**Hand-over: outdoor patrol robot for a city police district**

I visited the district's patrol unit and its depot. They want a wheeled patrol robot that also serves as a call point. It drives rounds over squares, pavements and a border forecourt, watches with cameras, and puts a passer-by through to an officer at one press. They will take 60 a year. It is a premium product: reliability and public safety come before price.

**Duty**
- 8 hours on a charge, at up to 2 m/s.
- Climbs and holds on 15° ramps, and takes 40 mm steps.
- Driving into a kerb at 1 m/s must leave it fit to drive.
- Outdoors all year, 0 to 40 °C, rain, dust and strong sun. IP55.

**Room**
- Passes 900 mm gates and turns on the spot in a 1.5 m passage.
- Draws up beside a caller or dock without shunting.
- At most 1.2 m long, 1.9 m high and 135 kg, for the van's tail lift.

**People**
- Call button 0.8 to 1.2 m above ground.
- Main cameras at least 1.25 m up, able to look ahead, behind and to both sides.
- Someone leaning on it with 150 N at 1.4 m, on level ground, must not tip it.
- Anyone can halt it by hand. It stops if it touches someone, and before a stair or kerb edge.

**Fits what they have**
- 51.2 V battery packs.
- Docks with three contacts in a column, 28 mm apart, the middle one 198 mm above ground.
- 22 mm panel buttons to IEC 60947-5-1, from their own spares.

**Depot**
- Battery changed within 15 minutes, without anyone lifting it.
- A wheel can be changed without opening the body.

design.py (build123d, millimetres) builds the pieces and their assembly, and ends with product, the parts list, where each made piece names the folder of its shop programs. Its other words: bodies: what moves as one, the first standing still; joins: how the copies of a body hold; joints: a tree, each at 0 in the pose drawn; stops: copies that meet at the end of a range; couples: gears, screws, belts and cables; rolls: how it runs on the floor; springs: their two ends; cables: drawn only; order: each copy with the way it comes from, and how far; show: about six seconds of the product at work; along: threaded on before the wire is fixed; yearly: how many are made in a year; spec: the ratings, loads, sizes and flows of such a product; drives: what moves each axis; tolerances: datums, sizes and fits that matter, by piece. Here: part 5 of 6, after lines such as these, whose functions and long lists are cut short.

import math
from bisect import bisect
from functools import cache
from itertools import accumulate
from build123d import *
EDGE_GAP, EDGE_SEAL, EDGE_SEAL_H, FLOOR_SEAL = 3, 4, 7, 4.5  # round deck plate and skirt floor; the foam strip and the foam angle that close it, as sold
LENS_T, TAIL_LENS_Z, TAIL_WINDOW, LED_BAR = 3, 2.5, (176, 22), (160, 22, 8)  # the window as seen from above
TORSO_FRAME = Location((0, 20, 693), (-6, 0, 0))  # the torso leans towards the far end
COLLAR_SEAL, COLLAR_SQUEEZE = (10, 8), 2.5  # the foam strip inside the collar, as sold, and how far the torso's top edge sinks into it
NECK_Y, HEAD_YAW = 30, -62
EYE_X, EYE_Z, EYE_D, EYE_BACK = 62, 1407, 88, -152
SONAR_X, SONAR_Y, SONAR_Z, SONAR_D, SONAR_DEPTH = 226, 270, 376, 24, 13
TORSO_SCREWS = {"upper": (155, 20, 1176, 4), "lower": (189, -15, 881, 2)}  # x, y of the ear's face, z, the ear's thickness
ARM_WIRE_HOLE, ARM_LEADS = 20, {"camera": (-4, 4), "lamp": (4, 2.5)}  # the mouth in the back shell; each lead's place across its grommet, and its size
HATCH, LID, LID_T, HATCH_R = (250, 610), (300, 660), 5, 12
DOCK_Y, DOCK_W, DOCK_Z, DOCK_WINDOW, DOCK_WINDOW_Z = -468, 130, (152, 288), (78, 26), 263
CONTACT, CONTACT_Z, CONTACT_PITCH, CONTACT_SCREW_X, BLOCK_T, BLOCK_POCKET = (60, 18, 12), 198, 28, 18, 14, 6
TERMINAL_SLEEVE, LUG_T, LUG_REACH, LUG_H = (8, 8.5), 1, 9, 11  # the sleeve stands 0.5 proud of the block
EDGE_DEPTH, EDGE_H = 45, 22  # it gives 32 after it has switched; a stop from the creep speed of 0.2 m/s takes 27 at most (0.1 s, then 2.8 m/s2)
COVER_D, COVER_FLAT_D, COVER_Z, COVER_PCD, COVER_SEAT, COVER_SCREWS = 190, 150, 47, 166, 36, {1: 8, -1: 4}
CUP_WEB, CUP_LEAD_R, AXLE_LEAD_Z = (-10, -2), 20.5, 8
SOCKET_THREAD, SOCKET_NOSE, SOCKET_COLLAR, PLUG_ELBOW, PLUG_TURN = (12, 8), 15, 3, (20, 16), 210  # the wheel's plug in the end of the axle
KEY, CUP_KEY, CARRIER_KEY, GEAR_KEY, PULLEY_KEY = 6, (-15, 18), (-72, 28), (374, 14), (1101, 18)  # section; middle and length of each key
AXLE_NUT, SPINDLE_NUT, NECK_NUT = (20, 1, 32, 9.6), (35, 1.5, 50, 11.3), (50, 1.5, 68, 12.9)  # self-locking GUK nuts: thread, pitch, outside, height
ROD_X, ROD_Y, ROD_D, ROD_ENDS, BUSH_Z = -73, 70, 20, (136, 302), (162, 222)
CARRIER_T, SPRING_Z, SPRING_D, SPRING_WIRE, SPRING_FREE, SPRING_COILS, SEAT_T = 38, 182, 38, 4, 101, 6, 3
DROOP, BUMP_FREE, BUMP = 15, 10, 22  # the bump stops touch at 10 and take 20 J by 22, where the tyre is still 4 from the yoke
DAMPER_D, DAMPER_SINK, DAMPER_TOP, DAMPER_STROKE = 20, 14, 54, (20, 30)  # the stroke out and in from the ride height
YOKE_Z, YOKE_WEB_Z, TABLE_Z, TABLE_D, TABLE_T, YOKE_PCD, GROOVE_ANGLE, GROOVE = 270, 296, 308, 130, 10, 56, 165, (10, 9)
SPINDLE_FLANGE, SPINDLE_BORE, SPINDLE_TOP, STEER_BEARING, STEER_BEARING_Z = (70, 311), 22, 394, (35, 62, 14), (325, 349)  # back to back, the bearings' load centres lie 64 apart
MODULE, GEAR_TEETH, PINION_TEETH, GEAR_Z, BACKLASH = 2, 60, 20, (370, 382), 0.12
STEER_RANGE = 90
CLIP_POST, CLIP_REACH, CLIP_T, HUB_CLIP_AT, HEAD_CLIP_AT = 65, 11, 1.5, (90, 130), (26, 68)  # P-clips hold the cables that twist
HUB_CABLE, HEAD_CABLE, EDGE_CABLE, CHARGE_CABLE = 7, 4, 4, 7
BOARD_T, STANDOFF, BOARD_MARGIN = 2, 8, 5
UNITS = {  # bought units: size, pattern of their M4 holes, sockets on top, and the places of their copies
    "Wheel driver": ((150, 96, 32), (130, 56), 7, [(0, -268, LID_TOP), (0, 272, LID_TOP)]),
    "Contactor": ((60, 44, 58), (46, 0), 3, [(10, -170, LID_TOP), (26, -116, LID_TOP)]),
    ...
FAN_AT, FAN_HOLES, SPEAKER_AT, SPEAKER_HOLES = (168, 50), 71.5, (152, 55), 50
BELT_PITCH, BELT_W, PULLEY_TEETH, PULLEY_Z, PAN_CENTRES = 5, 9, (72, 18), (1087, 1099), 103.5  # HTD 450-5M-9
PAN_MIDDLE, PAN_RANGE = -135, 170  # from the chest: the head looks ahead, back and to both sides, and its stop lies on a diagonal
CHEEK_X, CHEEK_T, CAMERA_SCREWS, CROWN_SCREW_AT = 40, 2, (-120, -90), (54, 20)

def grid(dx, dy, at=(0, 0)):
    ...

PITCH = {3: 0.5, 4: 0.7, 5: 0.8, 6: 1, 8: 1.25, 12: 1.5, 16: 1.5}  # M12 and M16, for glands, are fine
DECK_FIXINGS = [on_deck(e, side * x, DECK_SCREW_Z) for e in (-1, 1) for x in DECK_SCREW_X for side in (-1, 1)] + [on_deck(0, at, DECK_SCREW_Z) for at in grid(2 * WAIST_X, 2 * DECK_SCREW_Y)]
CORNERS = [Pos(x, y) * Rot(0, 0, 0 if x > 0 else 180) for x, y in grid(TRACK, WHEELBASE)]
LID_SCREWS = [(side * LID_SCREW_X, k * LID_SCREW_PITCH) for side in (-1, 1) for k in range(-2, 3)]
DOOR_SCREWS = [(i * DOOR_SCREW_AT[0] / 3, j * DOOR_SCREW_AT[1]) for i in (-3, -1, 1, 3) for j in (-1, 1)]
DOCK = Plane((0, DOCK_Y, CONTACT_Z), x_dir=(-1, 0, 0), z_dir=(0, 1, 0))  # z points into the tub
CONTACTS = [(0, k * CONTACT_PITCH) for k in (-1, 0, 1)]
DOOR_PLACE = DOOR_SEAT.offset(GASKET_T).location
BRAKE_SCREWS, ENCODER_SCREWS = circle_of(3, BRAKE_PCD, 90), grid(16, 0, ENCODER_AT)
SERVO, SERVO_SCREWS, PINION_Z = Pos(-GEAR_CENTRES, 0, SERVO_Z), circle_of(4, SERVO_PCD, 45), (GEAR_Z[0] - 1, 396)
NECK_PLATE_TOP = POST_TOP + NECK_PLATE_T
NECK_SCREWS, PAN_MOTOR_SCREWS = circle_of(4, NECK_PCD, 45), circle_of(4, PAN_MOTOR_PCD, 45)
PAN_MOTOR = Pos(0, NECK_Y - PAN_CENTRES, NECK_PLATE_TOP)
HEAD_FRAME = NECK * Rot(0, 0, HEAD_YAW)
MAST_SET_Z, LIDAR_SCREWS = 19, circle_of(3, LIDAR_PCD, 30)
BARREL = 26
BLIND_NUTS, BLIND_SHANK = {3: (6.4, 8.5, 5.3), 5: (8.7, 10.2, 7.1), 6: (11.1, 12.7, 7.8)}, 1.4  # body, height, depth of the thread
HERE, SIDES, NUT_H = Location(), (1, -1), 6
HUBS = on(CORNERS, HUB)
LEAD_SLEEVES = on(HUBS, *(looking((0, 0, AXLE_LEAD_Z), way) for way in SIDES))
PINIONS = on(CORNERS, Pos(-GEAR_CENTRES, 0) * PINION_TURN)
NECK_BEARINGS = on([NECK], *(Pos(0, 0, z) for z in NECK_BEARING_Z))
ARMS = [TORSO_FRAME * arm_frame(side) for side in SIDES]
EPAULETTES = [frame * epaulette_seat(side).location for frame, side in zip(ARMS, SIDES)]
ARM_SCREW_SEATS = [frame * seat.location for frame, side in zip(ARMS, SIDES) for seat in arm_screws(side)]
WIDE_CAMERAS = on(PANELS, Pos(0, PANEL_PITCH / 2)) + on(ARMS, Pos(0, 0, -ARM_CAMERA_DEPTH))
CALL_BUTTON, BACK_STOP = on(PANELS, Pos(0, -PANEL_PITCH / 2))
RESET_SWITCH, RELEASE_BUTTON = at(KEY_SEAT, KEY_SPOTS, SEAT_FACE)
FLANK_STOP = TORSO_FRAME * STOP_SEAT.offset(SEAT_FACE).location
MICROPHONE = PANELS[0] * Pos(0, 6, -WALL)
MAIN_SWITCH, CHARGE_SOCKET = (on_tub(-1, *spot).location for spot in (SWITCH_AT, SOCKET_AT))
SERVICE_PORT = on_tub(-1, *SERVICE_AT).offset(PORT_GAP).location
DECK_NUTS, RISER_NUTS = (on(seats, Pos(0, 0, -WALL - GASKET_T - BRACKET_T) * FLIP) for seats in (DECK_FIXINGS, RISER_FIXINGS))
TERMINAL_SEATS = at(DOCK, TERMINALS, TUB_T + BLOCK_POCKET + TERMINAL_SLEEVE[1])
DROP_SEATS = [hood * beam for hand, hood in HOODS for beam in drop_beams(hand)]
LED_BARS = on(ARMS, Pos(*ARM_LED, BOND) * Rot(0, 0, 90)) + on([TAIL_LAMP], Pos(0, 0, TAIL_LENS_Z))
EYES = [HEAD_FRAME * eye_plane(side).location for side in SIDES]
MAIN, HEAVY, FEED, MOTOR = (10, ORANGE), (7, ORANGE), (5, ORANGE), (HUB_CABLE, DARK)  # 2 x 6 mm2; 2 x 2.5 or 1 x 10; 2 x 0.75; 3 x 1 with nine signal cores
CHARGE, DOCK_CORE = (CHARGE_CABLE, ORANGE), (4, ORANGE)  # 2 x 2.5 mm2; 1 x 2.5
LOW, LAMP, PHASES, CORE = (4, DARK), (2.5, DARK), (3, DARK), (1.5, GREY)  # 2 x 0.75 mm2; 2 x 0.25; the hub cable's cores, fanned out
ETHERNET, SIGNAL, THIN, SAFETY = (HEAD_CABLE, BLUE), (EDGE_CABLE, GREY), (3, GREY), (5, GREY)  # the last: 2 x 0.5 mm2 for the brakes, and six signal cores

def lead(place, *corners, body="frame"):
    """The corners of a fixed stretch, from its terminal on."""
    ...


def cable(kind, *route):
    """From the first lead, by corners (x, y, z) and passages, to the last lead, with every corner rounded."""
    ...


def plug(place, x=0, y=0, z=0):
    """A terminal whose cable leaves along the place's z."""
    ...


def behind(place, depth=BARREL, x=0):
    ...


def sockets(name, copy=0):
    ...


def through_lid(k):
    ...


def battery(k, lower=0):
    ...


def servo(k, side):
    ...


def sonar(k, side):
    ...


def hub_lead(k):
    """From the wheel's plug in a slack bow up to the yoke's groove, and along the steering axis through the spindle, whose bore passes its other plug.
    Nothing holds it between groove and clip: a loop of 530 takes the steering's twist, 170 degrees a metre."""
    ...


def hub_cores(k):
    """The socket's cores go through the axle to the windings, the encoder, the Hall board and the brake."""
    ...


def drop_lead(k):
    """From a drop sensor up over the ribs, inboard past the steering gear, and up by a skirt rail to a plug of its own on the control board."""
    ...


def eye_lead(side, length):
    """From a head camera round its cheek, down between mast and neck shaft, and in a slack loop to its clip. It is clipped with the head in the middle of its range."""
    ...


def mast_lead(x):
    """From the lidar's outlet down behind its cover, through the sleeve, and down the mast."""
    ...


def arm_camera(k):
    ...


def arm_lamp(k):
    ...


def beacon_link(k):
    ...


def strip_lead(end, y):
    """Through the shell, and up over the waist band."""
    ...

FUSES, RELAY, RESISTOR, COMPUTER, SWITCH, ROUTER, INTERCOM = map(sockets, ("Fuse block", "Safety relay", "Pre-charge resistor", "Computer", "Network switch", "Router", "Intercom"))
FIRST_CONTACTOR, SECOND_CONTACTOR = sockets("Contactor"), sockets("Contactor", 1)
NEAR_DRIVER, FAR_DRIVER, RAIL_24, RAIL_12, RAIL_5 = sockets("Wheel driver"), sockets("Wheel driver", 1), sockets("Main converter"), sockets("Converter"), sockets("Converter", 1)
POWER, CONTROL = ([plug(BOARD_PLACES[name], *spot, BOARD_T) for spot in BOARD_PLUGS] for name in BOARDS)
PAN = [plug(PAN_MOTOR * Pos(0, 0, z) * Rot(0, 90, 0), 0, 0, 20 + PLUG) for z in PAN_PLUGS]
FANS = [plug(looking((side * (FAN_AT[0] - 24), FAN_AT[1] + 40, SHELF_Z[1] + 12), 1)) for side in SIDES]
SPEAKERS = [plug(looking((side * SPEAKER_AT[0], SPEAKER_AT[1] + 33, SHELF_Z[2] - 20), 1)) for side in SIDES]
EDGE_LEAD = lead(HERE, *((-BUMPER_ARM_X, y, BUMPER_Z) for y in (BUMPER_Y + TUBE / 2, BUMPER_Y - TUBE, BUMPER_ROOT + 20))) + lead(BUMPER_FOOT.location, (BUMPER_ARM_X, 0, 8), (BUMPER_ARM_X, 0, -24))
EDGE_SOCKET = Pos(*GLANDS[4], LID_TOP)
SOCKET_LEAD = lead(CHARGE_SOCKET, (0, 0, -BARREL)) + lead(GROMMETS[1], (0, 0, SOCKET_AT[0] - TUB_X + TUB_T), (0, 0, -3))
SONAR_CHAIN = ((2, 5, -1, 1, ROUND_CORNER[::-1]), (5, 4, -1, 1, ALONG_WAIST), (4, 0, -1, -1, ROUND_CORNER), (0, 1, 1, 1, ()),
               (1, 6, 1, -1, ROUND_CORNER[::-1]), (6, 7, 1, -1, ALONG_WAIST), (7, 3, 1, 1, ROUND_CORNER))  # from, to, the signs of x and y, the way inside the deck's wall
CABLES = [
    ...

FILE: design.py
    cable(HEAVY, FUSES[8], (-116, -92, 408), (-116, -92, 348), (-116, 264, 348), (-116, 264, 408), (-64, 264, 408), FAR_DRIVER[2]),
    cable(FEED, FUSES[0], (-116, -240, 420), (-168, -240, 420), (-168, -240, 568), servo(0, -1)),
    cable(FEED, FUSES[6], (-124, -80, 416), (-124, -80, 484), (-124, 184, 484), (-124, 184, 572), (-204, 184, 572), servo(1, 1)),
    cable(FEED, FUSES[2], (-20, -200, 416), (-20, -260, 416), (168, -260, 416), (168, -260, 568), servo(2, 1)),
    cable(FEED, FUSES[4], (-24, -144, 404), (-24, -144, 344), (-24, 156, 344), (124, 156, 344), (124, 200, 344), (124, 200, 576), (204, 200, 576), servo(3, -1)),
    cable(FEED, FUSES[7], (-116, -80, 416), (-116, -80, 540), RAIL_24[0]),
    cable(FEED, FUSES[9], (-76, -92, 408), (-76, -92, 540), (-76, -16, 540), RAIL_12[0]),
    cable(FEED, FUSES[10], (-76, -88, 404), (-76, -64, 404), (-76, -64, 484), (76, -64, 484), (76, -64, 540), RAIL_5[0]),
    # charging and waking
    *(cable(DOCK_CORE, plug(TERMINAL_SEATS[k], -LUG_REACH, 0, LUG_H), (-112, -373 - 6 * k, CONTACT_Z + CONTACTS[k][1]), *((-112, y, 270 + 6 * k) for y in (-373 - 6 * k, 336)), battery(2, 6 - 6 * k)) for k in range(3)),
    cable(CHARGE, SOCKET_LEAD, (110, -310, 284), (110, -230, 244), (110, 346, 244), battery(4)),
    cable(SIGNAL, lead(MAIN_SWITCH, (0, 0, -BARREL), (0, 0, -BARREL - 12)) + lead(HERE, (122, -374, 276), (122, -300, 276)), (92, 336, 276), battery(3)),
    # wheels and steering
    cable(MOTOR, hub_lead(0), (-150, -186, 403), (-120, -226, 408), NEAR_DRIVER[0]),
    cable(MOTOR, hub_lead(1), (-150, 186, 403), (-108, 230, 420), FAR_DRIVER[0]),
    cable(MOTOR, hub_lead(2), (150, -186, 403), (108, -227, 408), NEAR_DRIVER[6]),
    cable(MOTOR, hub_lead(3), (150, 186, 403), (108, 230, 408), FAR_DRIVER[6]),
    *(core for k in range(4) for core in hub_cores(k)),
    cable(SIGNAL, NEAR_DRIVER[1], (-88, -248, 404), (-168, -248, 404), (-168, -248, 564), servo(0, 1)),
    cable(SIGNAL, FAR_DRIVER[1], (-76, 284, 400), (-168, 284, 400), (-168, 284, 564), servo(1, -1)),
    cable(SIGNAL, NEAR_DRIVER[5], (168, -268, 416), (168, -268, 564), servo(2, -1)),
    cable(SIGNAL, FAR_DRIVER[5], (168, 276, 416), (168, 276, 564), servo(3, 1)),
    # 24 V, and the stop circuit
    cable(LOW, RAIL_24[1], (-96, -56, 540), (-96, -56, 644), (-128, -56, 644), (-128, -56, 688), (-80, -56, 688), (-80, -56, 760), COMPUTER[0]),
    cable(LOW, RAIL_24[2], (-62, 36, 548), RELAY[1]),
    cable(LOW, RAIL_24[3], (-76, 164, 536), (-76, 164, 924), SWITCH[0]),
    cable(LOW, RAIL_24[4], (-59, 36, 538), RELAY[0]),
    cable(SIGNAL, RELAY[2], (-22, -64, 556), FIRST_CONTACTOR[0]),
    cable(SIGNAL, RELAY[3], (0, -64, 552), SECOND_CONTACTOR[0]),
    cable(SAFETY, RELAY[4], (22, -100, 560), (22, -200, 460), NEAR_DRIVER[4]),
    cable(LOW, RELAY[5], (44, 44, 556), (128, -64, 556), (128, -64, 1140), (92, -64, 1140), PAN[0]),
    cable(SIGNAL, RELAY[6], (76, 164, 536), (76, 164, 708), CONTROL[9]),
    cable(SIGNAL, EDGE_LEAD, (10, 388, 222), (10, 388, 298), (-100, 388, 298), behind(EDGE_SOCKET, LID_T + 20)),  # its loop lets the door come off before it is unplugged
    cable(SIGNAL, plug(EDGE_SOCKET, 0, 0, 22), (-76, 208, 388), (-76, 188, 388), (-76, 188, 536), (-71, 154, 536), RELAY[7]),
    cable(SIGNAL, RELAY[8], (-44, 184, 536), (-44, 184, 604), (-76, 184, 640), (-76, 184, 964), behind(BACK_STOP)),
    *(cable(SIGNAL, RELAY[10 + k], lead(HERE, (22 * k, 120, 540), (22 * k, 240, 540)), behind(device)) for k, device in ((-1, RELEASE_BUTTON), (1, RESET_SWITCH))),
    cable(SIGNAL, RELAY[10], (128, 148, 568), lead(FLANK_STOP, (0, 0, -BARREL), (0, 0, -BARREL - 41)) + lead(HERE, (128, 148, 934))),
    cable(SIGNAL, RELAY[13], (134, 140, 552), (134, 140, 1004), (134, -108, 1004), (40, -108, 1020), behind(CALL_BUTTON, x=5)),
    cable(SAFETY, RELAY[12], (44, 172, 536), (44, 172, 480), (22, 240, 410), FAR_DRIVER[4]),
    # 12 V
    cable(LOW, RAIL_12[1], (-36, -20, 536), (-36, -72, 536), (-36, -72, 444), POWER[0]),
    cable(THIN, POWER[1], (-32, -8, 432), (-32, -80, 432), (-32, -80, 608), (-72, -80, 608), (-72, -80, 824), (-72, -52, 824), (-72, -52, 852), (-72, 28, 852), mast_lead(-2)),
    cable(THIN, POWER[2], (-28, -8, 428), (-28, -84, 428), (-28, -84, 612), (-68, -84, 612), (-68, -84, 908), (-68, -36, 908), ROUTER[0]),
    cable(THIN, POWER[3], (8, -12, 368), (8, -12, 344), (8, -76, 344), (84, -76, 344), (84, -76, 864), (60, -76, 864), (60, -16, 864), (60, -16, 904), INTERCOM[0]),
    cable(LAMP, POWER[4], (-16, -8, 364), (-16, -8, 344), (-16, -144, 344), (-16, -144, 420), (-16, -244, 420), behind(LED_BARS[2], LED_BAR[2])),
    cable(SIGNAL, POWER[5], (44, 96, 372), (44, 132, 372), (76, 132, 372), (76, 172, 372), (76, 172, 708), (76, 140, 708), CONTROL[11]),
    cable(LAMP, POWER[6], (-116, 76, 360), (-116, 164, 360), (-116, 164, 652), FANS[1]),
    cable(LAMP, POWER[7], (8, 88, 360), (8, 152, 360), (116, 152, 360), (116, 172, 360), (116, 172, 684), (116, 100, 684), FANS[0]),
    cable(LAMP, POWER[8], (-60, 64, 364), (-60, 64, 344), (-60, -76, 344), (-84, -76, 344), (-84, -76, 752), (-64, -76, 752), strip_lead(-1, -250)),
    cable(LAMP, POWER[9], (8, 152, 364), (64, 152, 364), (64, 176, 364), (84, 176, 364), (84, 176, 764), strip_lead(1, 312)),
    cable(LAMP, POWER[10], (-12, 72, 360), (-124, 72, 360), (-124, 176, 360), (-104, 176, 360), (-104, 176, 1016), (-124, 176, 1016), arm_lamp(1)),
    cable(LAMP, POWER[11], (40, 156, 372), (40, 156, 352), (116, 156, 352), (116, 176, 352), (116, 176, 1016), arm_lamp(0)),
    *map(beacon_link, (0, 1)),
    # 5 V, CAN and sensors
    cable(LOW, RAIL_5[1], (116, -68, 536), (116, -68, 684), (116, 72, 684), (-8, 72, 684), (-8, 72, 716), CONTROL[0]),
    cable(SIGNAL, CONTROL[1], (8, 16, 744), (64, 16, 744), (64, -72, 744), (64, -72, 484), (-20, -72, 484), (-20, -104, 484), (-20, -104, 424), (-20, -236, 424), NEAR_DRIVER[3]),
    cable(SIGNAL, battery(1), (100, 346, 290), through_lid(1), (100, -200, 376), (100, -200, 344), (68, -200, 344), (68, -84, 344), (68, -84, 748), (68, 20, 748), (16, 20, 748), CONTROL[2]),
    cable(SIGNAL, CONTROL[3], (0, 52, 760), COMPUTER[2]),
    cable(SIGNAL, CONTROL[4], (52, 72, 724), (52, 72, 692), (116, 72, 692), (116, -72, 692), PAN[1]),
    cable(SIGNAL, CONTROL[5], (72, 148, 716), (72, 176, 716), (72, 176, 396), (72, 260, 396), FAR_DRIVER[3]),
    *map(drop_lead, range(len(DROP_SEATS))),
    cable(SIGNAL, plug(DOCK.location, 0, DOCK_WINDOW_Z - CONTACT_Z, 16), (0, -428, 320), (100, -428, 320), through_lid(2), (124, -244, 376), (124, -244, 344), (124, 124, 344), (68, 124, 344), (68, 124, 380), (68, 168, 380), (68, 168, 708), (36, 168, 708), CONTROL[8]),
    cable(THIN, CONTROL[10], (-12, 152, 716), (-12, 152, 684), (-116, 152, 684), (-116, 176, 684), (-116, 176, SONAR_Z), (-160, 176, SONAR_Z), (-160, 436, SONAR_Z), sonar(2, -1)),
    *(cable(THIN, sonar(a, 1) + lead(HERE, *((sx * x, sy * y, SONAR_Z) for x, y in way)), sonar(b, -1)) for a, b, sx, sy, way in SONAR_CHAIN),
    # data and sound
    cable(THIN, COMPUTER[1], (0, -64, 820), (0, -64, 904), sockets("Inertial unit")[0]),
    cable(ETHERNET, COMPUTER[3], (8, 44, 764), (8, 168, 764), (76, 168, 764), (76, 168, 924), SWITCH[9]),
    cable(ETHERNET, behind(SERVICE_PORT, 14, -14), (132, -396, 248), (132, -396, 320), (132, -292, 320), through_lid(3), (112, -260, 376), (112, -260, 344), (112, -128, 344), (76, -128, 344), (76, -84, 344), (76, -84, 760), (76, -52, 760), COMPUTER[4]),
    cable(ETHERNET, SWITCH[1], (-116, 160, 916), (-116, 160, 1016), arm_camera(1)),
    cable(ETHERNET, SWITCH[2], (-32, 92, 924), (-32, 36, 924), ROUTER[1]),
    cable(ETHERNET, SWITCH[3], eye_lead(-1, 56)),
    cable(ETHERNET, SWITCH[4], (-36, 56, 916), (-36, 28, 916), (-76, 28, 916), (-76, -76, 916), (-76, -76, 1100), (-76, -108, 1100), (-28, -108, 1100), behind(WIDE_CAMERAS[0])),
    cable(ETHERNET, SWITCH[5], (0, 184, 916), (0, 184, 1020), behind(WIDE_CAMERAS[1])),
    cable(ETHERNET, SWITCH[6], (12, 164, 916), (12, 164, 816), (12, 132, 816), (12, 132, 852), mast_lead(2)),
    cable(ETHERNET, SWITCH[7], eye_lead(1, 90)),
    cable(ETHERNET, SWITCH[8], (52, 100, 916), INTERCOM[4]),
    cable(ETHERNET, SWITCH[10], (68, 156, 916), (108, 156, 916), (108, 156, 1016), arm_camera(0)),
    cable(LAMP, INTERCOM[3], (52, 84, 904), (52, 84, 864), (-152, 84, 864), (-152, 104, 864), SPEAKERS[1]),
    cable(LAMP, INTERCOM[5], (120, 60, 904), (120, 60, 864), (120, 104, 864), (152, 104, 864), SPEAKERS[0]),
    cable(THIN, INTERCOM[1], (76, -80, 912), (76, -80, 1052), behind(MICROPHONE, 6)),
    cable(THIN, INTERCOM[2], (76, 4, 904), (76, -88, 904), (76, -88, 1012), behind(CALL_BUTTON, x=-5))]


# ---------------------------------------------------------------- product

def made(material, finish, *names):
    return {name: {"folder": name.lower().replace(" ", "_"), "material": material, "finish": finish} for name in names}


def bought(what, finish, material, grams, **more):
    return {"bought": what, "finish": finish, "material": material, "grams": grams, **more}


def standard(what, *names):
    return {name: {"bought": what, "finish": "stainless steel"} for name in names}


def thread(d, z0, z1, spots=((0, 0),), male=False, pitch=None):
    return [{"male": male, "d": d, "pitch": pitch or PITCH.get(d, 1.5), "from": [x, y, z0], "to": [x, y, z1]} for x, y in spots]


def unit(name, what, finish, grams):
    return bought(what, finish, "aluminium 6061-T6", grams, threads=thread(4, 0, 9, grid(*UNITS[name][1])))  # the material is that of its base, whatever its cover


def panel_unit(what, finish, grams):
    return bought(what, finish, "PA6", grams, threads=thread(22, 0, -BARREL, male=True))


def blind(d):
    return bought(f"blind self-clinching nut M{d}", "stainless steel", "stainless steel 304", d - 1, threads=thread(d, -BLIND_SHANK, BLIND_NUTS[d][2] - BLIND_SHANK))


def locking(sizes, grams):
    d, pitch, _, height = sizes
    return bought(f"self-locking nut GUK M{d} x {pitch}", "zinc steel", "steel C45", grams, threads=thread(d, 0, height, pitch=pitch))


def spacer_threads(d, height):
    return thread(d, 0, -d - 2, male=True) + thread(d, height, height - 2 * d)


def of(piece, k=0, n=1):
    """The names of the k-th n copies of a piece."""
    return [f"{piece}-{k * n + i + 1}" for i in range(n)]


def one(piece, k=0):
    return f"{piece}-{k + 1}"


def every(k, **counts):
    """Corner k's copies of several pieces."""
    return [name for piece, n in counts.items() for name in of(piece.replace("_", " "), k, n)]


def way_of(place, sign=1):
    """The direction of a place's z."""
    return [round(sign * v, 5) for v in Plane(place).z_dir]


def point(place, *local):
    return [round(v, 2) for v in (place * Pos(*local or (0, 0, 0))).position]


def put(names, way=None, travel=40):
    return {"put": [names] if isinstance(names, str) else names, **({"from": list(way), "travel": travel} if way else {})}


def group(name, steps, way, travel):
    return [{"group": name, "steps": steps}, put("@" + name, way, travel)]

WHITE, BLACK, BARE = "#f4f5f7 paint", "#17171a paint", "aluminium"
STEEL, ALU, SHEET_ALU = "mild steel S235", "aluminium 6061-T6", "aluminium 5052-H32"
SKIRT_BOSSES = [f"{side} {end} skirt boss" for end in ("near", "far") for side in ("Left", "Right")]
CHEST_BOSSES, BACK_BOSSES = ([f"{side} {level} {half} boss" for level in TORSO_SCREWS for side in ("Left", "Right")] for half in ("chest", "back"))
HUB_MOTOR = "frameless outer-rotor motor 158 x 28, 48 V 250 W, 14 N m"
HUB_BRAKE, HUB_ENCODER = "permanent-magnet power-off brake 84 mm with sprung armature, 24 V 18 W, stays open at 17 V, 22 N m", "magnetic ring encoder, 1024 lines, 5 V"
SERVO_NAME = "servo motor 48 V 100 W with driver, multi-turn absolute encoder and 20:1 planetary gearbox"
PAN_NAME = "gear motor 42 mm, 24 V 30 W with driver, multi-turn absolute encoder and 50:1 planetary gearbox"
DAMPER, SWITCH_NAME, LIDAR_NAME = f"coil-over damper {DAMPER_D} mm, stroke {sum(DAMPER_STROKE)}", "key switch 22 mm, 60 V 3 A, IP65", "16-line lidar 109 mm, 12 V 9 W"
TAPE = "self-adhesive rubber tape 16 x 1.5, cut to length"
HUB_BEARING_NAME, STEER_BEARING_NAME = "ball bearing 6204-2RS C3, 20 x 47 x 14", "angular contact ball bearing 7007-B-2RS, 35 x 62 x 14, C0 17 kN, for mounting in pairs"
CAMERA_THREADS = [{"male": False, "d": 3, "pitch": 0.5, "from": [side * (EYE_X - CHEEK_X), 0, EYE_BACK - y], "to": [side * (EYE_X - CHEEK_X - 7), 0, EYE_BACK - y]} for side in SIDES for y in CAMERA_SCREWS]

PIECES = {
    **made(SHEET_ALU, BLACK, "Tub", "Left well liner", "Right well liner", "Deck bracket", "Riser rail", "Dock housing", "Dock cheek", "Battery door", "Battery rail", "Battery keeper", "Battery lug"),
    **made(ALU, BLACK, "Deck plate", "Inner rib", "Cross rib"),  # they carry the four steering housings
    **made("aluminium 6061-T4", BLACK, "Outer rib"),
    **made(STEEL, BLACK, "Bumper foot", "Bumper arm", "Bumper bar"),
    **made(STEEL, "zinc steel", "Servo bracket"),
    **made("PBT-GF30", "black plastic", "Contact block"),
    **made("copper", "copper", "Charging contact"),
    **made("foam", "black rubber", "Lid gasket", "Door gasket", "Lens seal"),  # closed-cell EPDM
    **made("alloy steel 42CrMo4", "zinc steel", "Axle", "Spindle", "Steering pinion"),
    **made("stainless steel 304", "stainless steel", "Seal sleeve"),
    **made("hardened shaft steel", "chrome", "Guide rod"),
    **made("spring steel", BLACK, "Coil spring"),
    **made(ALU, BARE, "Stator cup", "Rim", "Inner cover", "Outer cover", "Carrier", "Turntable", "Steering housing", "Steering inner spacer", "Steering outer spacer", "Neck housing",
           "Neck inner spacer", "Neck outer spacer", "Neck pulley", "Mast flange", "Spring seat"),
    **made(ALU, "dark grey anodised aluminium", "Neck shaft"),
    **made(ALU, "black anodised aluminium", "Yoke", "Mast"),
    **made(ALU, WHITE, "Lidar base"),
    **made("aluminium 7075-T6", "dark grey anodised aluminium", "Steering gear"),
    **made("aluminium 6063-T6", BARE, "Post"),
    **made(SHEET_ALU, BARE, "Lid", "Lower shelf", "Middle shelf", "Upper shelf", "Near skirt rail", "Far skirt rail", "Neck plate", "Left head cheek", "Right head cheek"),
    **made("FR4", "green", "Power board", "Control board"),
    **made("ASA", WHITE, "Skirt", "Chest shell", "Back shell", "Left arm", "Right arm", "Jaw", "Crown"),
    **made("ASA", "#34353c paint", "Bumper deck", "Collar"),
    **made("ASA", "#0c0c10 paint", "Riser"),
    **made("ASA", "black plastic", "Skirt floor"),
    **made("ASA", "#1238c4 paint", "Waist band"),
    **made("PC", "#0a0a0d plastic", "Visor"),
    **made("acrylic", "#e4fbf6 plastic", "Arm light guide"),
    **made("acrylic", "#c6d22e plastic", "Arm lens"),
    **made("PA12", "#1c1c1f plastic", "Call panel", "Back panel", "Left eye bezel", "Right eye bezel", "Mast bush", "Neck lip", "Left vent baffle", "Right vent baffle",
           "Left drop hood", "Right drop hood", "Key seat"),
    **made("PA12", "#6a6a6e plastic", "Left arm mount", "Right arm mount", "Left arm post", "Right arm post", "Neck cone", "Collar seat", *SKIRT_BOSSES, *CHEST_BOSSES, *BACK_BOSSES),
    **made("PA12", "#f0c419 paint", "Stop seat"),
    **made("PA12", "#e8623a plastic", "Tail lamp rim"),
    **made("PA12", WHITE, "Lidar cover"),
    **made("acrylic", "#fbf6f4 plastic", "Tail lamp lens"),
    **made("acrylic", "#d2352c plastic", "Epaulette"),
    "Tyre": bought("honeycomb tyre 270 x 78 for a 176 rim", "#26282c rubber", "rubber NR", 1300),
    "Hub stator": bought(HUB_MOTOR, "copper", "electrical steel M270-35A", 1500),
    "Hub rotor": bought(HUB_MOTOR, "steel", STEEL, 600),
    "Hall board": bought("Hall sensor board for the hub motor, three latches 120 electrical degrees apart, 5 V", "green", "FR4", 4),
    "Brake magnet": bought(HUB_BRAKE, "blackened steel", STEEL, 520, threads=thread(4, CUP_WEB[1], CUP_WEB[1] + 10, BRAKE_SCREWS)),
    "Brake armature": bought(HUB_BRAKE, "steel", STEEL, 170),
    "Brake spring": bought(HUB_BRAKE, "blackened steel", "spring steel", 9, flexible=True),
    "Axle socket": bought("hybrid socket M15 with leads, 3 x 16 A and 12 signal poles, IP67", "chrome", "brass C360", 17,
                          threads=thread(12, 0, -SOCKET_THREAD[1], male=True) + thread(SOCKET_NOSE, SOCKET_COLLAR + SOCKET_THREAD[1], SOCKET_COLLAR, male=True, pitch=1)),
    "Hub plug": bought("angled hybrid plug M15, keyed, 3 x 16 A and 12 signal poles, IP67, moulded on a torsion cable", "black plastic", "PA6", 18,
                       threads=thread(SOCKET_NOSE, SOCKET_COLLAR, SOCKET_COLLAR + SOCKET_THREAD[1] + 1, pitch=1)),
    "Encoder head": bought(HUB_ENCODER, "black plastic", "PA6", 8),
    "Encoder ring": bought(HUB_ENCODER, "dark grey plastic", "PA6", 25),
    "Hub seal": bought("radial lip seal 25 x 35 x 7", "black rubber", "rubber NBR", 8),
    "Neck seal": bought("radial lip seal 75 x 90 x 8, greased", "black rubber", "rubber NBR", 26),
    "Hub circlip": bought("circlip DIN 472 47 x 1.75", "blackened steel", "spring steel", 6, flexible=True),
    "Hub shim": bought("shim ring DIN 988 37 x 47 x 0.2, or as measured", "steel", "spring steel", 1),
    "Brake shim": bought("shim ring DIN 988 4 x 8 x 0.5, or as measured", "steel", "spring steel", 0.15),
    "Hub bearing inner": bought(HUB_BEARING_NAME, "steel", "bearing steel 100Cr6", 34),
    "Hub bearing outer": bought(HUB_BEARING_NAME, "steel", "bearing steel 100Cr6", 72),
    "Steering bearing inner": bought(STEER_BEARING_NAME, "steel", "bearing steel 100Cr6", 50),
    "Steering bearing outer": bought(STEER_BEARING_NAME, "steel", "bearing steel 100Cr6", 105),
    "Neck bearing inner": bought("ball bearing 6910-2RS, 50 x 72 x 12", "steel", "bearing steel 100Cr6", 48),
    "Neck bearing outer": bought("ball bearing 6910-2RS, 50 x 72 x 12", "steel", "bearing steel 100Cr6", 84),
    "Circlip": bought("circlip DIN 472 62 x 2", "blackened steel", "spring steel", 11, flexible=True),
    **{name: bought(f"parallel key DIN 6885 A 6 x 6 x {key[1]}", "steel", "steel C45", round(0.26 * key[1]))
       for name, key in (("Cup key", CUP_KEY), ("Axle key", CARRIER_KEY), ("Gear key", GEAR_KEY), ("Pulley key", PULLEY_KEY))},
    "Axle nut": locking(AXLE_NUT, 28), "Spindle nut": locking(SPINDLE_NUT, 65), "Neck nut": locking(NECK_NUT, 130),
    "Port nut": blind(3), "Door nut": blind(5), "Wall nut": blind(5), "Bumper nut": blind(6), "Gusset nut": blind(6),
    "Stop ring": bought("spacer ring 5.3 x 10 x 2", BARE, ALU, 0.3),
    "Mast screw": bought("dog-point set screw ISO 4028 M5 x 10", "stainless steel", "stainless steel 304", 1, threads=thread(5, 7.5, 0, male=True)),
    "Guide bush": bought("PTFE-lined wrapped bush ISO 3547, 20 x 23 x 10, for struts", "zinc steel", STEEL, 7.5),
    "Rod wiper": bought("rod wiper 20 x 26 x 4", "black rubber", "rubber NBR", 2),
    "Bump stop": bought("rubber buffer 32 x 38 for a 20 rod, 80 Shore A", "black rubber", "rubber NR", 22),
    "Droop stop": bought("rubber buffer 32 x 5 for a 20 rod", "black rubber", "rubber NR", 3),
    "Rod washer": bought("support washer DIN 988 S 20 x 28 x 2", "stainless steel", "stainless steel 304", 5),
    "Rod lock washer": bought("wedge-locking washer pair DIN 25201 M8, zinc flake", "zinc steel", "steel C45", 1.5),
    "Rod circlip": bought("circlip DIN 471 20 x 1.2, stainless", "stainless steel", "stainless spring steel 301", 1.5),
    "Rod cap": bought("ribbed plug for a 14 bore", "black plastic", "LDPE", 1.5),
    "Damper body": bought(DAMPER, "blackened steel", STEEL, 105, threads=thread(8, -DAMPER_SINK, -DAMPER_SINK - 12, male=True)),
    "Damper rod": bought(DAMPER, "chrome", "steel C45", 30, threads=thread(6, TABLE_Z - SPRING_Z + 9, TABLE_Z - SPRING_Z - 6, male=True)),
    "Steering servo": bought(SERVO_NAME, "black paint", ALU, 1350, threads=thread(5, 0, 10, SERVO_SCREWS)),
    "Servo shaft": bought(SERVO_NAME, "steel", "steel C45", 62),
    "Pan motor": bought(PAN_NAME, "black paint", ALU, 480, threads=thread(4, 0, 8, PAN_MOTOR_SCREWS)),
    "Pan motor shaft": bought(PAN_NAME, "steel", "steel C45", 16),
    "Motor pulley": bought("timing pulley HTD 5M, 18 teeth, bore 8", BARE, ALU, 24, threads=[
        {"male": False, "d": 4, "pitch": 0.7, "from": [0, -10, PULLEY_Z[0] - 5 - NECK_PLATE_TOP], "to": [0, -3.4, PULLEY_Z[0] - 5 - NECK_PLATE_TOP]}]),
    "Neck belt": bought("timing belt HTD 450-5M-9", "black rubber", "rubber CR", 15),
    "Battery": bought("LiFePO4 battery pack 51.2 V 45 Ah with BMS protection, thermistor, 50 A fuse and two reverse-blocked charge inputs", "#27466e paint", STEEL, 19000),
    "Main switch": panel_unit(SWITCH_NAME, "black plastic", 50),
    "Switch key": bought(SWITCH_NAME, "#f08a1c plastic", "PA6", 8),
    "Socket boot": bought("rubber boot for the charging socket", "black rubber", "rubber EPDM", 8),
    "Terminal sleeve": bought("copper spacer 4.3 x 8 x 8.5", "copper", "copper", 3),
    "Ring lug": bought("angled ring lug M4 for 2.5 mm2, tinned", "zinc steel", "copper", 2),
    "Charge socket": panel_unit("capped charging socket 60 V 20 A, IP67", "black plastic", 45),
    "Service port": bought("Ethernet service socket with flap, IP65", "#2a2a2e plastic", "PA6", 35),
    "Port gasket": bought("flange gasket for the service socket", "black rubber", "rubber EPDM", 2),
    "Dock receiver": bought("infrared docking receiver 5 V", "#050507 plastic", "PC", 40),
    "Drop sensor": bought("time-of-flight drop sensor 18 mm, 5 V 50 mA, range 2 m, 250 Hz, range as a pulse width at 3.3 V, IP65", "black plastic", "PC", 10),
    "Sonar": bought("ultrasonic range sensor 40 kHz, 5 V, RS-485, with adhesive bezel", "#3c3d45 plastic", "ABS", 22),
    "Safety edge": bought(f"self-adhesive safety edge {EDGE_H} x {EDGE_DEPTH}, hollow, two-channel", "black rubber", "rubber EPDM", 330),
    "Tube plug": bought("ribbed plug for 20 x 20 tube", "black plastic", "HDPE", 3),
    "Grommet": bought("rubber grommet for a 14 hole", "black rubber", "rubber EPDM", 1),
    "Arm grommet": bought(f"slit two-cable rubber grommet for a {ARM_WIRE_HOLE} hole", "black rubber", "rubber EPDM", 3),
    "Cable bush": bought("push-in cable bush for an 8 hole", "black rubber", "rubber EPDM", 1),
    "Spindle bush": bought("push-in nylon bush for a 22 hole", "black plastic", "PA6", 2),
    "Riser seal": bought("self-adhesive sponge rubber edge seal, cut to length", "black rubber", "rubber EPDM", 40),
    "Deck seal": bought(f"self-adhesive closed-cell EPDM foam strip {EDGE_SEAL} x {EDGE_SEAL_H}, cut to length", "black rubber", "foam", 13),
    "Collar seal": bought(f"self-adhesive soft closed-cell EPDM foam strip {COLLAR_SEAL[0]} x {COLLAR_SEAL[1]}, cut to length", "black rubber", "foam", 13),
    "Floor seal": bought(f"self-adhesive closed-cell EPDM foam angle {FLOOR_SEAL} thick, cut to length", "black rubber", "foam", 21),
    "Air filter": bought("washable filter mat 280 x 56 x 6, ISO coarse 60 %, with self-adhesive hook tape round its edge", "black rubber", "foam", 5),
    **{f"{name} vent filter": bought("washable filter foam strip 16 x 12, 45 pores an inch, cut to length", "black rubber", "foam", 1) for name in ("Left", "Right")},
    **{f"{name} waist filter": bought("self-adhesive open-cell filter foam strip, 45 pores an inch, cut to length", "black rubber", "foam", 3) for name in ("Chest", "Back")},
    "Spindle plug": bought("slit closed-cell EPDM foam sleeve 7 x 25 x 20", "black rubber", "foam", 1),
    "Lidar sleeve": bought("rubber cable sleeve 10 x 12, cut to length", "black rubber", "rubber EPDM", 2),
    "Edge socket": bought("4-pole bulkhead socket M12 with its keyed plug, IP67", "black plastic", "brass C360", 22, threads=thread(12, 0, -LID_T - 3, male=True)),
    "Cover pad": bought("self-adhesive foam washer 5.5 x 16 x 3", "black rubber", "foam", 0.2),
    **{f"{side} torso tape": bought(TAPE, "black rubber", "rubber EPDM", 13) for side in ("Left", "Right")},
    **{name: bought(f"bonded sealing washer M{d}", "stainless steel", "stainless steel 304", grams) for name, d, grams in (("Unit seal", 4, 0.25), ("Post seal", 8, 0.7))},
    **{name: bought(f"flanged button head screw ISO 7380-2 M{d} x 12", "stainless steel", "stainless steel 304", d - 2, threads=thread(d, 0, -12, male=True)) for name, d in (("Deck screw", 5), ("Battery screw", 5), ("Riser screw", 4))},
    "Seam tape": bought(TAPE, "black rubber", "rubber EPDM", 13),
    "Lead sleeve": bought("rubber cable sleeve 6 x 8", "black rubber", "rubber EPDM", 1),
    "Breather": bought("push-in membrane vent for a 14 hole", "black rubber", "rubber EPDM", 1),
    "Panel nut": bought("panel nut M22 x 1.5", "#8d8f94 paint", "brass C360", 12, threads=thread(22, 0, NUT_H)),
    "Supply gland": {"bought": "GLAND M16"}, "Gland": {"bought": "GLAND M12"},
    **{f"{name} cable clip": bought(f"nylon P-clip for a {d} mm cable", "black plastic", "PA6", 1) for name, d in (("Hub", HUB_CABLE), ("Head", HEAD_CABLE))},
    "Clip spacer": bought("hexagon spacer M4 x 65, male and female", "zinc steel", STEEL, 21, threads=spacer_threads(4, CLIP_POST)),
    "Slot nut": bought("slot nut 8, M6", "zinc steel", STEEL, 8, threads=thread(6, -0.7, -6.7)),
    "Post screw": bought("thread-forming profile screw S8 x 25", "zinc steel", "steel C45", 11, threads=thread(8, 0, -25, male=True, pitch=-PITCH[8])),
    "Gusset": bought("corner bracket 30 x 30", BARE, "aluminium A380", 21),
    "Board spacer": bought("hexagon spacer M3 x 8, male and female", "brass", "brass C360", 2, threads=spacer_threads(3, STANDOFF)),
    "Wheel driver": unit("Wheel driver", "dual brushless servo driver 48 V 2 x 15 A, CAN, IP67, with Hall and encoder inputs, safe torque off, safe speed and direction, and pulsed brake outputs on a monitored 24 V input of their own", "black paint", 480),
    "Contactor": unit("Contactor", "sealed contactor 80 V 100 A with mirror contact, coil 24 V, IP67", "grey plastic", 260),
    "Pre-charge resistor": unit("Pre-charge resistor", "potted resistor 47 ohm 50 W, aluminium housed", BARE, 35),
    "Fuse block": unit("Fuse block", "sealed fuse block 80 V 100 A, two banks of electronic fuses that reset with the key switch, IP67", "black plastic", 240),
    "Converter 24 V": unit("Main converter", "sealed DC converter 48 V to 24 V 15 A, four fused outlets", BARE, 330),
    "Converter 12 V": unit("Converter", "sealed DC converter 48 V to 12 V 10 A", BARE, 300),
    "Converter 5 V": unit("Converter", "sealed DC converter 48 V to 5 V 5 A", BARE, 280),
    "Safety relay": unit("Safety relay", "programmable two-channel safety relay 24 V with monitored reset, contactor feedback, a pulse input and 6 A outputs", "#e6c019 plastic", 320),
    "Computer": unit("Computer", "fanless computer 24 V 45 W", "dark grey paint", 1300),
    "Network switch": unit("Network switch", "10-port Ethernet switch with PoE, 24 V", "#27466e paint", 340),
    "Router": unit("Router", "4G and Wi-Fi router 12 V 5 W with antennas", "black paint", 230),
    "Intercom": unit("Intercom", "IP intercom amplifier 12 V 2 x 10 W", "grey paint", 160),
    "Inertial unit": unit("Inertial unit", "inertial measurement unit 5 V, USB", "#b3261e paint", 60),
    "Fan": bought("fan 80 x 25, 12 V 2 W, with finger guard", "black plastic", "PBT-GF30", 85, threads=thread(4, 0, 25, grid(FAN_HOLES, FAN_HOLES))),
    "Speaker": bought("weatherproof speaker 4 ohm 10 W", "black plastic", "ABS", 140, threads=thread(4, 0, 9, grid(0, SPEAKER_HOLES))),
    "Microphone": bought("electret microphone capsule with membrane", "black plastic", "ABS", 4),
    "Call button": panel_unit("mushroom call button 22 mm, cap 56, one NO and two NC contacts, IP65", "#d8321e plastic", 55),
    "Stop button": panel_unit("emergency stop button 22 mm, two NC contacts, IP65", "#c8201a plastic", 50),
    "Reset switch": panel_unit("key switch 22 mm with spring return, IP65", "black plastic", 50),
    "Release button": panel_unit("flush push button 22 mm, two NO contacts, IP65", "#2456b8 plastic", 35),
    "Wide camera": panel_unit("wide-angle night camera M22, PoE 3 W", "#101014 plastic", 45),
    "Zoom camera": bought("zoom camera block, PoE 6 W", "#15151c paint", ALU, 330, threads=CAMERA_THREADS),
    "Thermal camera": bought("thermal camera 384 x 288, PoE 3 W", "#15151c paint", ALU, 210, threads=CAMERA_THREADS),
    "Lidar": bought(LIDAR_NAME, WHITE, ALU, 820, threads=thread(4, 0, 9, LIDAR_SCREWS)),
    "Lidar window": bought(LIDAR_NAME, "#07202e plastic", "PC", 45),
    "LED module": bought("sealed flashing LED module for a 28 hole, 12 V 3 W, 250 lm", "white plastic", "PC", 9),
    "LED bar": bought("sealed LED bar 160 x 22, 12 V 3 W, 300 lm", "white plastic", "PC", 28),
    **{f"{half} light strip": bought("side-lit LED strip 7 x 17, 12 V 8 W, cut to length", "#9fefff plastic", "PVC", 125) for half in ("Chest", "Back")},
    **standard("ISO4762 M3x8", "Camera screw"), **standard("ISO4762 M3x12", "Encoder screw"),
    **standard("ISO4762 M4x12", "Skirt screw", "Lidar screw"), **standard("ISO4762 M4x14", "Contact screw", "Outer cover screw", "Inner cover screw", "Seat screw"),
    **standard("ISO4762 M4x16", "Brake screw", "Terminal screw"), **standard("ISO4762 M4x20", "Torso screw"),
    **standard("ISO4762 M5x8", "Bracket screw"), **standard("ISO4762 M5x12", "Lid screw", "Servo screw", "Pan stop screw"), **standard("ISO4762 M5x25", "Head screw"),
    **standard("ISO4762 M6x12", "Housing screw"), **standard("ISO4762 M6x14", "Bumper screw"), **standard("ISO4762 M6x16", "Yoke screw"), **standard("ISO4762 M8x20", "Upper rod screw"),
    **standard("ISO7380 M3x6", "Board screw"), **standard("ISO7380 M3x8", "Port screw"), **standard("ISO7380 M4x8", "Clip screw", "Crown screw", "Armature screw", "Hood screw"),
    **standard("ISO7380 M4x10", "Lower shelf screw", "Middle shelf screw", "Upper shelf screw", "Speaker screw", "Pan motor screw", "Dock screw"),
    **standard("ISO7380 M4x12", "Lid unit screw"),
    **standard("ISO7380 M5x6", "Wall screw"), **standard("ISO7380 M5x12", "Neck screw", "Door screw"),
    **standard("ISO7380 M6x10", "Short slot screw"), **standard("ISO7380 M6x12", "Long slot screw"), **standard("ISO7380 M6x14", "Gusset screw"),
    **standard("ISO10642 M4x12", "Base screw"), **standard("DIN137 M4", "Terminal washer"),
    **standard("ISO4026 M4x6", "Pulley screw"), **standard("ISO4026 M5x8", "Pinion screw"), **standard("TAPPING 3.5x13", "Arm screw", "Collar screw"),
    **standard("ISO7040 M5", "Pan stop nut"), **standard("ISO7040 M6", "Damper nut"), **standard("CLINCH M4", "Cheek nut", "Rail nut", "Shelf nut"), **standard("CLINCH M5", "Bracket nut", "Lug nut"),
    **standard("STANDOFF M3x10", "Board standoff"), **standard("ISO2338 5x16", "Pulley pin"), "Boss insert": {"bought": "INSERT M4x8"},
}  # screws and set screws in metal, but for the terminals', get medium thread locker; the joins don't list it

UP, DOWN, NEAR, FAR = (0, 0, 1), (0, 0, -1), (0, -1, 0), (0, 1, 0)
BODIES, JOINS, JOINTS, STOPS, COUPLES, DRIVES, SPRINGS, CORNER_ORDER = {"frame": ["Tub-1"]}, [], [], [], [], [], [], []
for k, (corner, hub) in enumerate(zip(CORNERS, HUBS)):
    steer, spring, wheel, pinion = (f"{name} {k + 1}" for name in ("steering", "suspension", "wheel", "pinion"))
    out, inboard, keyside = way_of(hub), way_of(hub, -1), way_of(hub * Rot(0, 90, 0))
    hub_rings, steer_rings = ([[one(f"{name} bearing {which}", 2 * k + i) for which in ("inner", "outer")] for i in (0, 1)] for name in ("Hub", "Steering"))
    BODIES[steer] = every(k, Spindle=1, Turntable=1, Yoke=1, Yoke_screw=6, Guide_rod=2, Upper_rod_screw=2, Rod_lock_washer=2, Rod_circlip=2, Rod_cap=2, Rod_washer=2, Bump_stop=2, Droop_stop=2, Damper_rod=1, Damper_nut=1,
                          Spring_seat=1, Coil_spring=1, Steering_bearing_inner=2, Steering_inner_spacer=1, Steering_gear=1, Gear_key=1, Spindle_nut=1, Spindle_bush=1, Spindle_plug=1)
    BODIES[spring] = every(k, Carrier=1, Guide_bush=4, Rod_wiper=4, Damper_body=1, Axle=1, Lead_sleeve=2, Axle_socket=1, Hub_plug=1, Axle_key=1, Axle_nut=1, Cup_key=1, Stator_cup=1, Hub_stator=1,
                           Hall_board=1, Brake_magnet=1, Brake_screw=3, Encoder_head=1, Encoder_screw=2, Seal_sleeve=1, Hub_bearing_inner=2)
    BODIES[wheel] = every(k, Rim=1, Tyre=1, Hub_rotor=1, Outer_cover=1, Inner_cover=1, Outer_cover_screw=COVER_SCREWS[1], Inner_cover_screw=COVER_SCREWS[-1], Hub_bearing_outer=2, Hub_seal=1,
                          Hub_shim=1, Hub_circlip=1, Encoder_ring=1, Brake_armature=1, Brake_spring=1, Brake_shim=3, Armature_screw=3)
    BODIES[pinion] = every(k, Servo_shaft=1, Steering_pinion=1, Pinion_screw=1)
    JOINTS += [{"name": steer, "type": "hinge", "on": "frame", "moves": steer, "at": point(corner, 0, 0, STEER_BEARING_Z[1]), "axis": UP, "range": [-STEER_RANGE, STEER_RANGE]},
               {"name": pinion, "type": "hinge", "on": "frame", "moves": pinion, "at": point(corner * SERVO), "axis": UP},
               {"name": spring, "type": "slide", "on": steer, "moves": spring, "at": point(corner, ROD_X, ROD_Y, sum(BUSH_Z) / 2), "axis": UP, "range": [-DROOP, BUMP]},
               {"name": wheel, "type": "hinge", "on": spring, "moves": wheel, "at": point(hub), "axis": (1, 0, 0)}]
    STOPS += [{"joint": spring, "at": BUMP_FREE, "between": [one("Carrier", k), one("Bump stop", 2 * k)]},  # from here to the end of the range the rubber is squeezed
              {"joint": spring, "at": -DROOP, "between": [one("Carrier", k), one("Droop stop", 2 * k)]}]
    COUPLES += [{"follows": pinion, "drive": steer, "ratio": -GEAR_TEETH / PINION_TEETH, "between": [one("Steering pinion", k), one("Steering gear", k)]}]
    DRIVES += [{"joint": steer, "by": [one("Steering servo", k), one("Servo shaft", k)], "rated": 16, "peak": 45, "speed": 300},  # 0.32 N m x 20 x 3, less losses
               {"joint": wheel, "by": [one("Hub stator", k), one("Hub rotor", k)], "rated": 14, "peak": 30, "speed": 850, "brake": True}]  # 2 m/s
    SPRINGS += [{"copy": one("Coil spring", k), "from": [spring, point(corner, ROD_X, 0, SPRING_Z + SEAT_T)], "to": [steer, point(corner, ROD_X, 0, YOKE_Z - SEAT_T)]}]
    JOINS += [[one(a, k), one(b, k), how] for a, b, how in (("Hub stator", "Stator cup", "glue"), ("Hub rotor", "Rim", "glue"), ("Tyre", "Rim", "press"), ("Encoder ring", "Inner cover", "glue"),
                                                            ("Hub seal", "Inner cover", "press"), ("Circlip", "Steering housing", "snap"), ("Spindle bush", "Spindle", "press"),
                                                            ("Hall board", "Hub stator", "glue"), ("Hub circlip", "Inner cover", "snap"), ("Spindle plug", "Spindle", "press"))]
    JOINS += [[hub_rings[0][1], one("Outer cover", k), "press"], [hub_rings[1][1], one("Inner cover", k), "press"]]
    JOINS += [[bush, one("Carrier", k), "press"] for bush in every(k, Guide_bush=4, Rod_wiper=4)] + [[sleeve, one("Axle", k), "press"] for sleeve in of("Lead sleeve", k, 2)]
    JOINS += [[buffer, rod, "press"] for name in ("Bump stop", "Droop stop") for buffer, rod in zip(of(name, k, 2), of("Guide rod", k, 2))]
    JOINS += [[rod, one("Yoke", k), "press"] for rod in of("Guide rod", k, 2)]
    JOINS += [[end, rod, how] for name, how in (("Rod circlip", "snap"), ("Rod cap", "press")) for end, rod in zip(of(name, k, 2), of("Guide rod", k, 2))]
    wheel_steps = [
        put(one("Axle", k)), *(put(one("Lead sleeve", i), way_of(LEAD_SLEEVES[i]), 15) for i in (2 * k, 2 * k + 1)), put(one("Axle socket", k), inboard, 15), put(one("Cup key", k), keyside, 15),
        *group(f"stator {k + 1}", [put(one("Stator cup", k)), put(one("Hub stator", k), out), put(one("Hall board", k), inboard, 20), put(one("Brake magnet", k), out), put(of("Brake screw", k, 3), inboard),
                                   put(one("Encoder head", k), inboard), put(of("Encoder screw", k, 2), inboard)], inboard, 140),
        *group(f"inner cover {k + 1}", [put(one("Inner cover", k)), put(hub_rings[1], out, 30), put(one("Hub shim", k), out, 15), put(one("Hub circlip", k), out, 15),
                                        put(one("Hub seal", k), inboard, 15), put(one("Encoder ring", k), out, 15)], inboard, 100),
        put(one("Seal sleeve", k), inboard, 75),
        *group(f"rim {k + 1}", [put(one("Rim", k)), put(one("Hub rotor", k), out, 50), put(one("Tyre", k), out, 90)], out, 100),  # on a screw jig, which holds the magnets off the stator
        put(of("Inner cover screw", k, COVER_SCREWS[-1]), inboard),
        *group(f"outer cover {k + 1}", [put(one("Outer cover", k)), put(hub_rings[0], inboard, 25), put(of("Brake shim", k, 3), inboard, 10),
                                        put(every(k, Brake_armature=1, Brake_spring=1), inboard, 15), put(of("Armature screw", k, 3), inboard, 20)], out, 40),
        put(of("Outer cover screw", k, COVER_SCREWS[1]), out), put(one("Axle key", k), keyside, 15)]
    strut_steps = [
        put(one("Spindle", k)), put(one("Turntable", k), DOWN, 20),
        *group(f"yoke {k + 1}", [put(one("Yoke", k)), put(of("Guide rod", k, 2), DOWN),  # the bare yoke lies flat on the press to take its oiled rods
                                 put(of("Rod lock washer", k, 2), UP, 10), put(of("Upper rod screw", k, 2), UP)], DOWN, 20),
        put(of("Yoke screw", k, 6), DOWN, 50),  # with the wheel's cable laid in the groove
        put(of("Bump stop", k, 2), DOWN, 140),
        *group(f"carrier {k + 1}", [put(one("Carrier", k)), *(put(of(name, 2 * k + end, 2), way, 20) for name in ("Guide bush", "Rod wiper") for end, way in enumerate((UP, DOWN))),
                                    put(every(k, Damper_body=1, Damper_rod=1), UP, 70), put(one("Coil spring", k), UP, 140), put(one("Spring seat", k), UP, 60)], DOWN, 190),
        put(one("Damper nut", k), UP, 20), put(of("Droop stop", k, 2), DOWN, 20), put(of("Rod washer", k, 2), DOWN, 20), put(of("Rod circlip", k, 2), DOWN, 15), put(of("Rod cap", k, 2), DOWN, 20),
        *group(f"wheel {k + 1}", wheel_steps, out, 180), put(one("Axle nut", k), inboard, 20), put(one("Hub plug", k), inboard, 12)]
    CORNER_ORDER += [
        *group(f"steering housing {k + 1}", [put(one("Steering housing", k)), put(steer_rings[1], DOWN, 55), put(one("Steering outer spacer", k), DOWN), put(one("Steering inner spacer", k), DOWN),
                                             put(steer_rings[0], DOWN), put(one("Circlip", k), DOWN, 15)], DOWN, 55),
        put(of("Housing screw", k, 4), UP),
        *group(f"strut {k + 1}", strut_steps, DOWN, 100),
        {"put": [one("Gear key", k)], "path": [[5 * v for v in out], [0, 0, 40]]}, put(one("Steering gear", k), UP), put(one("Spindle nut", k), UP, 20),
        put(one("Spindle plug", k), UP, 70), put(one("Spindle bush", k), UP, 15),
        *group(f"servo {k + 1}", [put(every(k, Steering_servo=1, Servo_shaft=1)), put(one("Servo bracket", k), DOWN, 50), put(of("Servo screw", k, 4), DOWN, 80), put(one("Steering pinion", k), DOWN, 80),
                                  put(one("Pinion screw", k), way_of(PINIONS[k] * Plane.XZ.location), 12)], UP, 100),
        put(of("Bracket screw", k, 4), UP, 20)]

BODIES["head"] = [*every(0, Neck_shaft=1, Neck_bearing_inner=2, Neck_inner_spacer=1, Pulley_key=1, Neck_pulley=1, Neck_nut=1, Pulley_pin=1, Neck_cone=1, Jaw=1, Visor=1, Left_eye_bezel=1, Right_eye_bezel=1,
                         Lens_seal=2, Seam_tape=1, Left_head_cheek=1, Right_head_cheek=1, Head_screw=4, Zoom_camera=1, Thermal_camera=1, Camera_screw=4, Cheek_nut=4, Crown=1, Crown_screw=4, Mast_bush=1)]
BODIES["pan pulley"] = ["Pan motor shaft-1", "Motor pulley-1", "Pulley screw-1"]
JOINTS += [{"name": "pan", "type": "hinge", "on": "frame", "moves": "head", "at": point(NECK_BEARINGS[1]), "axis": UP, "range": [PAN_MIDDLE + way * PAN_RANGE - HEAD_YAW for way in (-1, 1)]},
           {"name": "pan pulley", "type": "hinge", "on": "frame", "moves": "pan pulley", "at": point(PAN_MOTOR), "axis": UP}]
COUPLES += [{"follows": "pan pulley", "drive": "pan", "between": ["Motor pulley-1", "Neck pulley-1"], "belt": "Neck belt-1"}]
DRIVES += [{"joint": "pan", "by": ["Pan motor-1", "Pan motor shaft-1"], "rated": 4, "peak": 8, "speed": 60}]

LINERS = of("Left well liner", 0, 2) + of("Right well liner", 0, 2)
RIBS, DOCK_CHEEKS, BATTERY_HOLDS = every(0, Cross_rib=8, Inner_rib=4, Outer_rib=4), of("Dock cheek", 0, 2), every(0, Battery_rail=2, Battery_keeper=1, Battery_lug=2)
HOOD_NAMES = every(0, Left_drop_hood=2, Right_drop_hood=2)
HEAD_SIDES = [way_of(HEAD_FRAME * Rot(0, side * 90, 0)) for side in SIDES]
JOINS += [  # the chassis and the bumper are MIG welded before they are coated
    *([name, "Tub-1", "weld"] for name in (*LINERS, "Dock housing-1", *DOCK_CHEEKS, *BATTERY_HOLDS, "Deck plate-1")), *([name, "Dock housing-1", "weld"] for name in DOCK_CHEEKS),
    ["Battery lug-1", "Left well liner-1", "weld"], ["Battery lug-2", "Right well liner-1", "weld"],
    *([name, "Deck plate-1", "weld"] for name in (*LINERS, *RIBS, *of("Deck bracket", 0, len(DECK_FIXINGS)), *of("Riser rail", 0, 2))),
    *([name, one(rib, k), "weld"] for k in range(4) for name in of("Cross rib", k, 2) for rib in ("Inner rib", "Outer rib")), *([one("Outer rib", k), one("Inner rib", k), "weld"] for k in range(4)),
    *([one("Bumper arm", k), other, "weld"] for k in (0, 1) for other in (one("Bumper foot", k), "Bumper bar-1")),
    *([name, "Tub-1", "press"] for name in (*of("Door nut", 0, len(DOOR_SCREWS)), *of("Wall nut", 0, 4), *of("Port nut", 0, 2))),  # clinched: the sheet flows into an undercut
    *([one("Bracket nut", k), one("Deck bracket", k), "press"] for k in range(len(DECK_FIXINGS))), *([one("Rail nut", k), one("Riser rail", k // 4), "press"] for k in range(8)),
    *([one("Cover pad", k), one("Deck bracket", k), "glue"] for k in range(len(DECK_FIXINGS))), *([one("Cover pad", len(DECK_FIXINGS) + k), one("Riser rail", k // 4), "glue"] for k in range(8)),
    *([name, sheet, "press"] for piece, count, sheet in (("Bumper nut", 4, "Battery door-1"), ("Gusset nut", 4, "Lid-1"), ("Shelf nut", 2, "Upper shelf-1")) for name in of(piece, 0, count)),
    *([one("Lug nut", k), one("Battery lug", k), "press"] for k in (0, 1)),
    ["Door gasket-1", "Battery door-1", "glue"], ["Lid gasket-1", "Deck plate-1", "glue"], *([name, "Contact block-1", "glue"] for name in of("Charging contact", 0, 3)),
    *([name, "Bumper bar-1", "press"] for name in of("Tube plug", 0, 2)), ["Safety edge-1", "Bumper bar-1", "glue"],
    ["Cable bush-1", "Battery door-1", "press"], ["Socket boot-1", "Charge socket-1", "press"], ["Skirt floor-1", "Riser-1", "glue"], ["Riser seal-1", "Bumper deck-1", "glue"],
    ["Dock receiver-1", "Dock housing-1", "glue"], ["Contact block-1", "Dock housing-1", "glue"],
    ["Deck seal-1", "Deck plate-1", "glue"], ["Floor seal-1", "Skirt floor-1", "glue"], *([name, "Deck plate-1", "glue"] for name in HOOD_NAMES),
    *([name, "Skirt floor-1", "glue"] for name in of("Air filter", 0, 2)),  # by their hook tape, so they pull off to be washed
    ["Breather-1", "Right well liner-1", "snap"], ["Grommet-1", "Right well liner-2", "snap"], *([one("Drop sensor", k), HOOD_NAMES[k // 2], "glue"] for k in range(len(DROP_SEATS))),
    *([name, "Middle shelf-1", "press"] for name in of("Board standoff", 0, 4)), ["Pulley pin-1", "Neck pulley-1", "press"],
    *([name, "Bumper deck-1", "glue"] for name in of("Sonar", 0, 8)),
    *([one(name), "Skirt-1", "glue"] for name in ("Waist band", "Tail lamp rim", "Key seat", *SKIRT_BOSSES)),
    *([one(name), "Chest shell-1", "glue"] for name in ("Call panel", *CHEST_BOSSES, "Chest light strip", "Left vent baffle", "Right vent baffle", "Left torso tape", "Right torso tape",
                                                       "Stop seat", "Chest waist filter")),
    *([f"{name} vent filter-1", f"{name} vent baffle-1", "press"] for name in ("Left", "Right")),
    *([one(name), "Back shell-1", "glue"] for name in ("Back panel", "Left arm mount", "Right arm mount", "Left arm post", "Right arm post", *BACK_BOSSES, "Back light strip", "Back waist filter")),
    *([one("Boss insert", k), one(name), "press"] for k, name in enumerate(BACK_BOSSES)),  # melted in with a hot tip
    *([name, "Back shell-1", "snap"] for name in of("Arm grommet", 0, 2)), ["Collar seal-1", "Collar-1", "glue"],
    ["Neck lip-1", "Collar-1", "glue"], ["Neck seal-1", "Neck lip-1", "press"], ["Lidar sleeve-1", "Lidar base-1", "press"],
    ["Seam tape-1", "Jaw-1", "glue"], ["Lens seal-1", "Left eye bezel-1", "glue"], ["Lens seal-2", "Right eye bezel-1", "glue"],
    ["Microphone-1", "Call panel-1", "glue"], ["Tail lamp lens-1", "Tail lamp rim-1", "glue"], ["LED bar-3", "Tail lamp lens-1", "glue"], ["Lidar cover-1", "Lidar base-1", "glue"],
    *([a, b, "glue"] for k, pod in enumerate(("Left arm-1", "Right arm-1")) for a, b in (
        (one("Arm light guide", k), pod), (one("Arm lens", k), one("Arm light guide", k)), (one("LED bar", k), one("Arm light guide", k)), (one("Epaulette", k), pod), (one("LED module", k), pod))),
    ["Visor-1", "Jaw-1", "glue"], ["Left eye bezel-1", "Visor-1", "glue"], ["Right eye bezel-1", "Visor-1", "glue"], ["Mast bush-1", "Crown-1", "glue"],
    *([name, cheek, "press"] for k, cheek in enumerate(("Right head cheek-1", "Left head cheek-1")) for name in of("Cheek nut", k, 2))]


def each(piece, places, first=0, travel=30, sign=1):
    """One step a copy, each along its own axis."""
    return [put(one(piece, first + k), way_of(place, sign), travel) for k, place in enumerate(places)]


def fit_device(name, nut_number, place):
    return [put(name, way_of(place), 40), put(one("Panel nut", nut_number), way_of(place, -1), 28)]


def both_ends(piece, first, ways, travel=20):
    """Four copies on the posts: the near pair, then the far pair."""
    return [put([one(piece, first + 2 * k + i) for i in (0, 1)], way, travel) for k, way in enumerate(ways)]


def shelf_steps(k, name, *fittings):
    return [*group(name.lower(), [put(one(name)), *fittings], UP, 700), *both_ends("Short slot screw", 4 * k, (FAR, NEAR))]


def tucked_in(name, steps, *moves):
    """A torso shell comes in low, and its top edge is lifted under the collar. The moves are in the torso's frame, from its place outward."""
    return [{"group": name, "steps": steps}, {"put": ["@" + name], "path": [point(Location((0, 0, 0), TORSO_FRAME.orientation), *move) for move in moves]}]


def arm_steps(k, pod):
    out, top = way_of(ARMS[k]), way_of(EPAULETTES[k])
    return [*group(pod.lower(), [put(one(pod)), put(one("Arm light guide", k), out, 10), put(one("Arm lens", k), out, 10), put(one("LED bar", k), way_of(ARMS[k], -1), 30),
                                 put(one("LED module", k), top, 15), put(one("Epaulette", k), top, 15)], out, 100),
            *each("Arm screw", ARM_SCREW_SEATS[3 * k:3 * k + 3], 3 * k)]

TUB_OUT, DOOR_OUT, TORSO_UP, TORSO_OUT = way_of(MAIN_SWITCH), way_of(DOOR_PLACE), way_of(TORSO_FRAME), way_of(TORSO_FRAME * Rot(90, 0, 0))
TORSO_IN, TORSO_DOWN, DOOR_IN, BEHIND_FACE = [-v for v in TORSO_OUT], way_of(TORSO_FRAME, -1), way_of(DOOR_PLACE, -1), way_of(EYES[0], -1)
LID_RINGS, DOOR_RINGS = of("Stop ring", 0, len(LID_SCREWS)), of("Stop ring", 0, len(LID_SCREWS) + len(DOOR_SCREWS))[len(LID_SCREWS):]
ORDER = [  # the covers and the battery come last, so they come off with neck, head and lidar in place
    put("Tub-1"),
    *({"put": nuts, "path": [[-10 * v for v in out], [0, -20 * out[1], 0], [0, 0, 190]]} for nuts, out in ((of("Door nut", 0, len(DOOR_SCREWS)), DOOR_OUT), (of("Port nut", 0, 2) + of("Wall nut", 0, 4), TUB_OUT))),
    put(LINERS, UP, 200), put(of("Battery rail", 0, 2), UP, 200), put("Battery keeper-1", UP, 200),
    *(step for k in (0, 1) for step in group(f"lug {k + 1}", [put(one("Battery lug", k)), put(one("Lug nut", k), NEAR, 15)], UP, 200)),
    *group("dock", [put("Dock housing-1"), put(DOCK_CHEEKS, FAR, 70)], NEAR, 40),
    *group("deck plate", [put("Deck plate-1"), *(put(of(name, 0, count), UP) for name, count in (("Cross rib", 8), ("Inner rib", 4), ("Outer rib", 4)))], UP, 40),  # the ribs are welded with the plate clamped flat
    *(step for k in range(len(DECK_FIXINGS)) for step in group(f"bracket {k + 1}", [put(one("Deck bracket", k)), put(one("Bracket nut", k), way_of(DECK_NUTS[k]), 30)], UP, 40)),
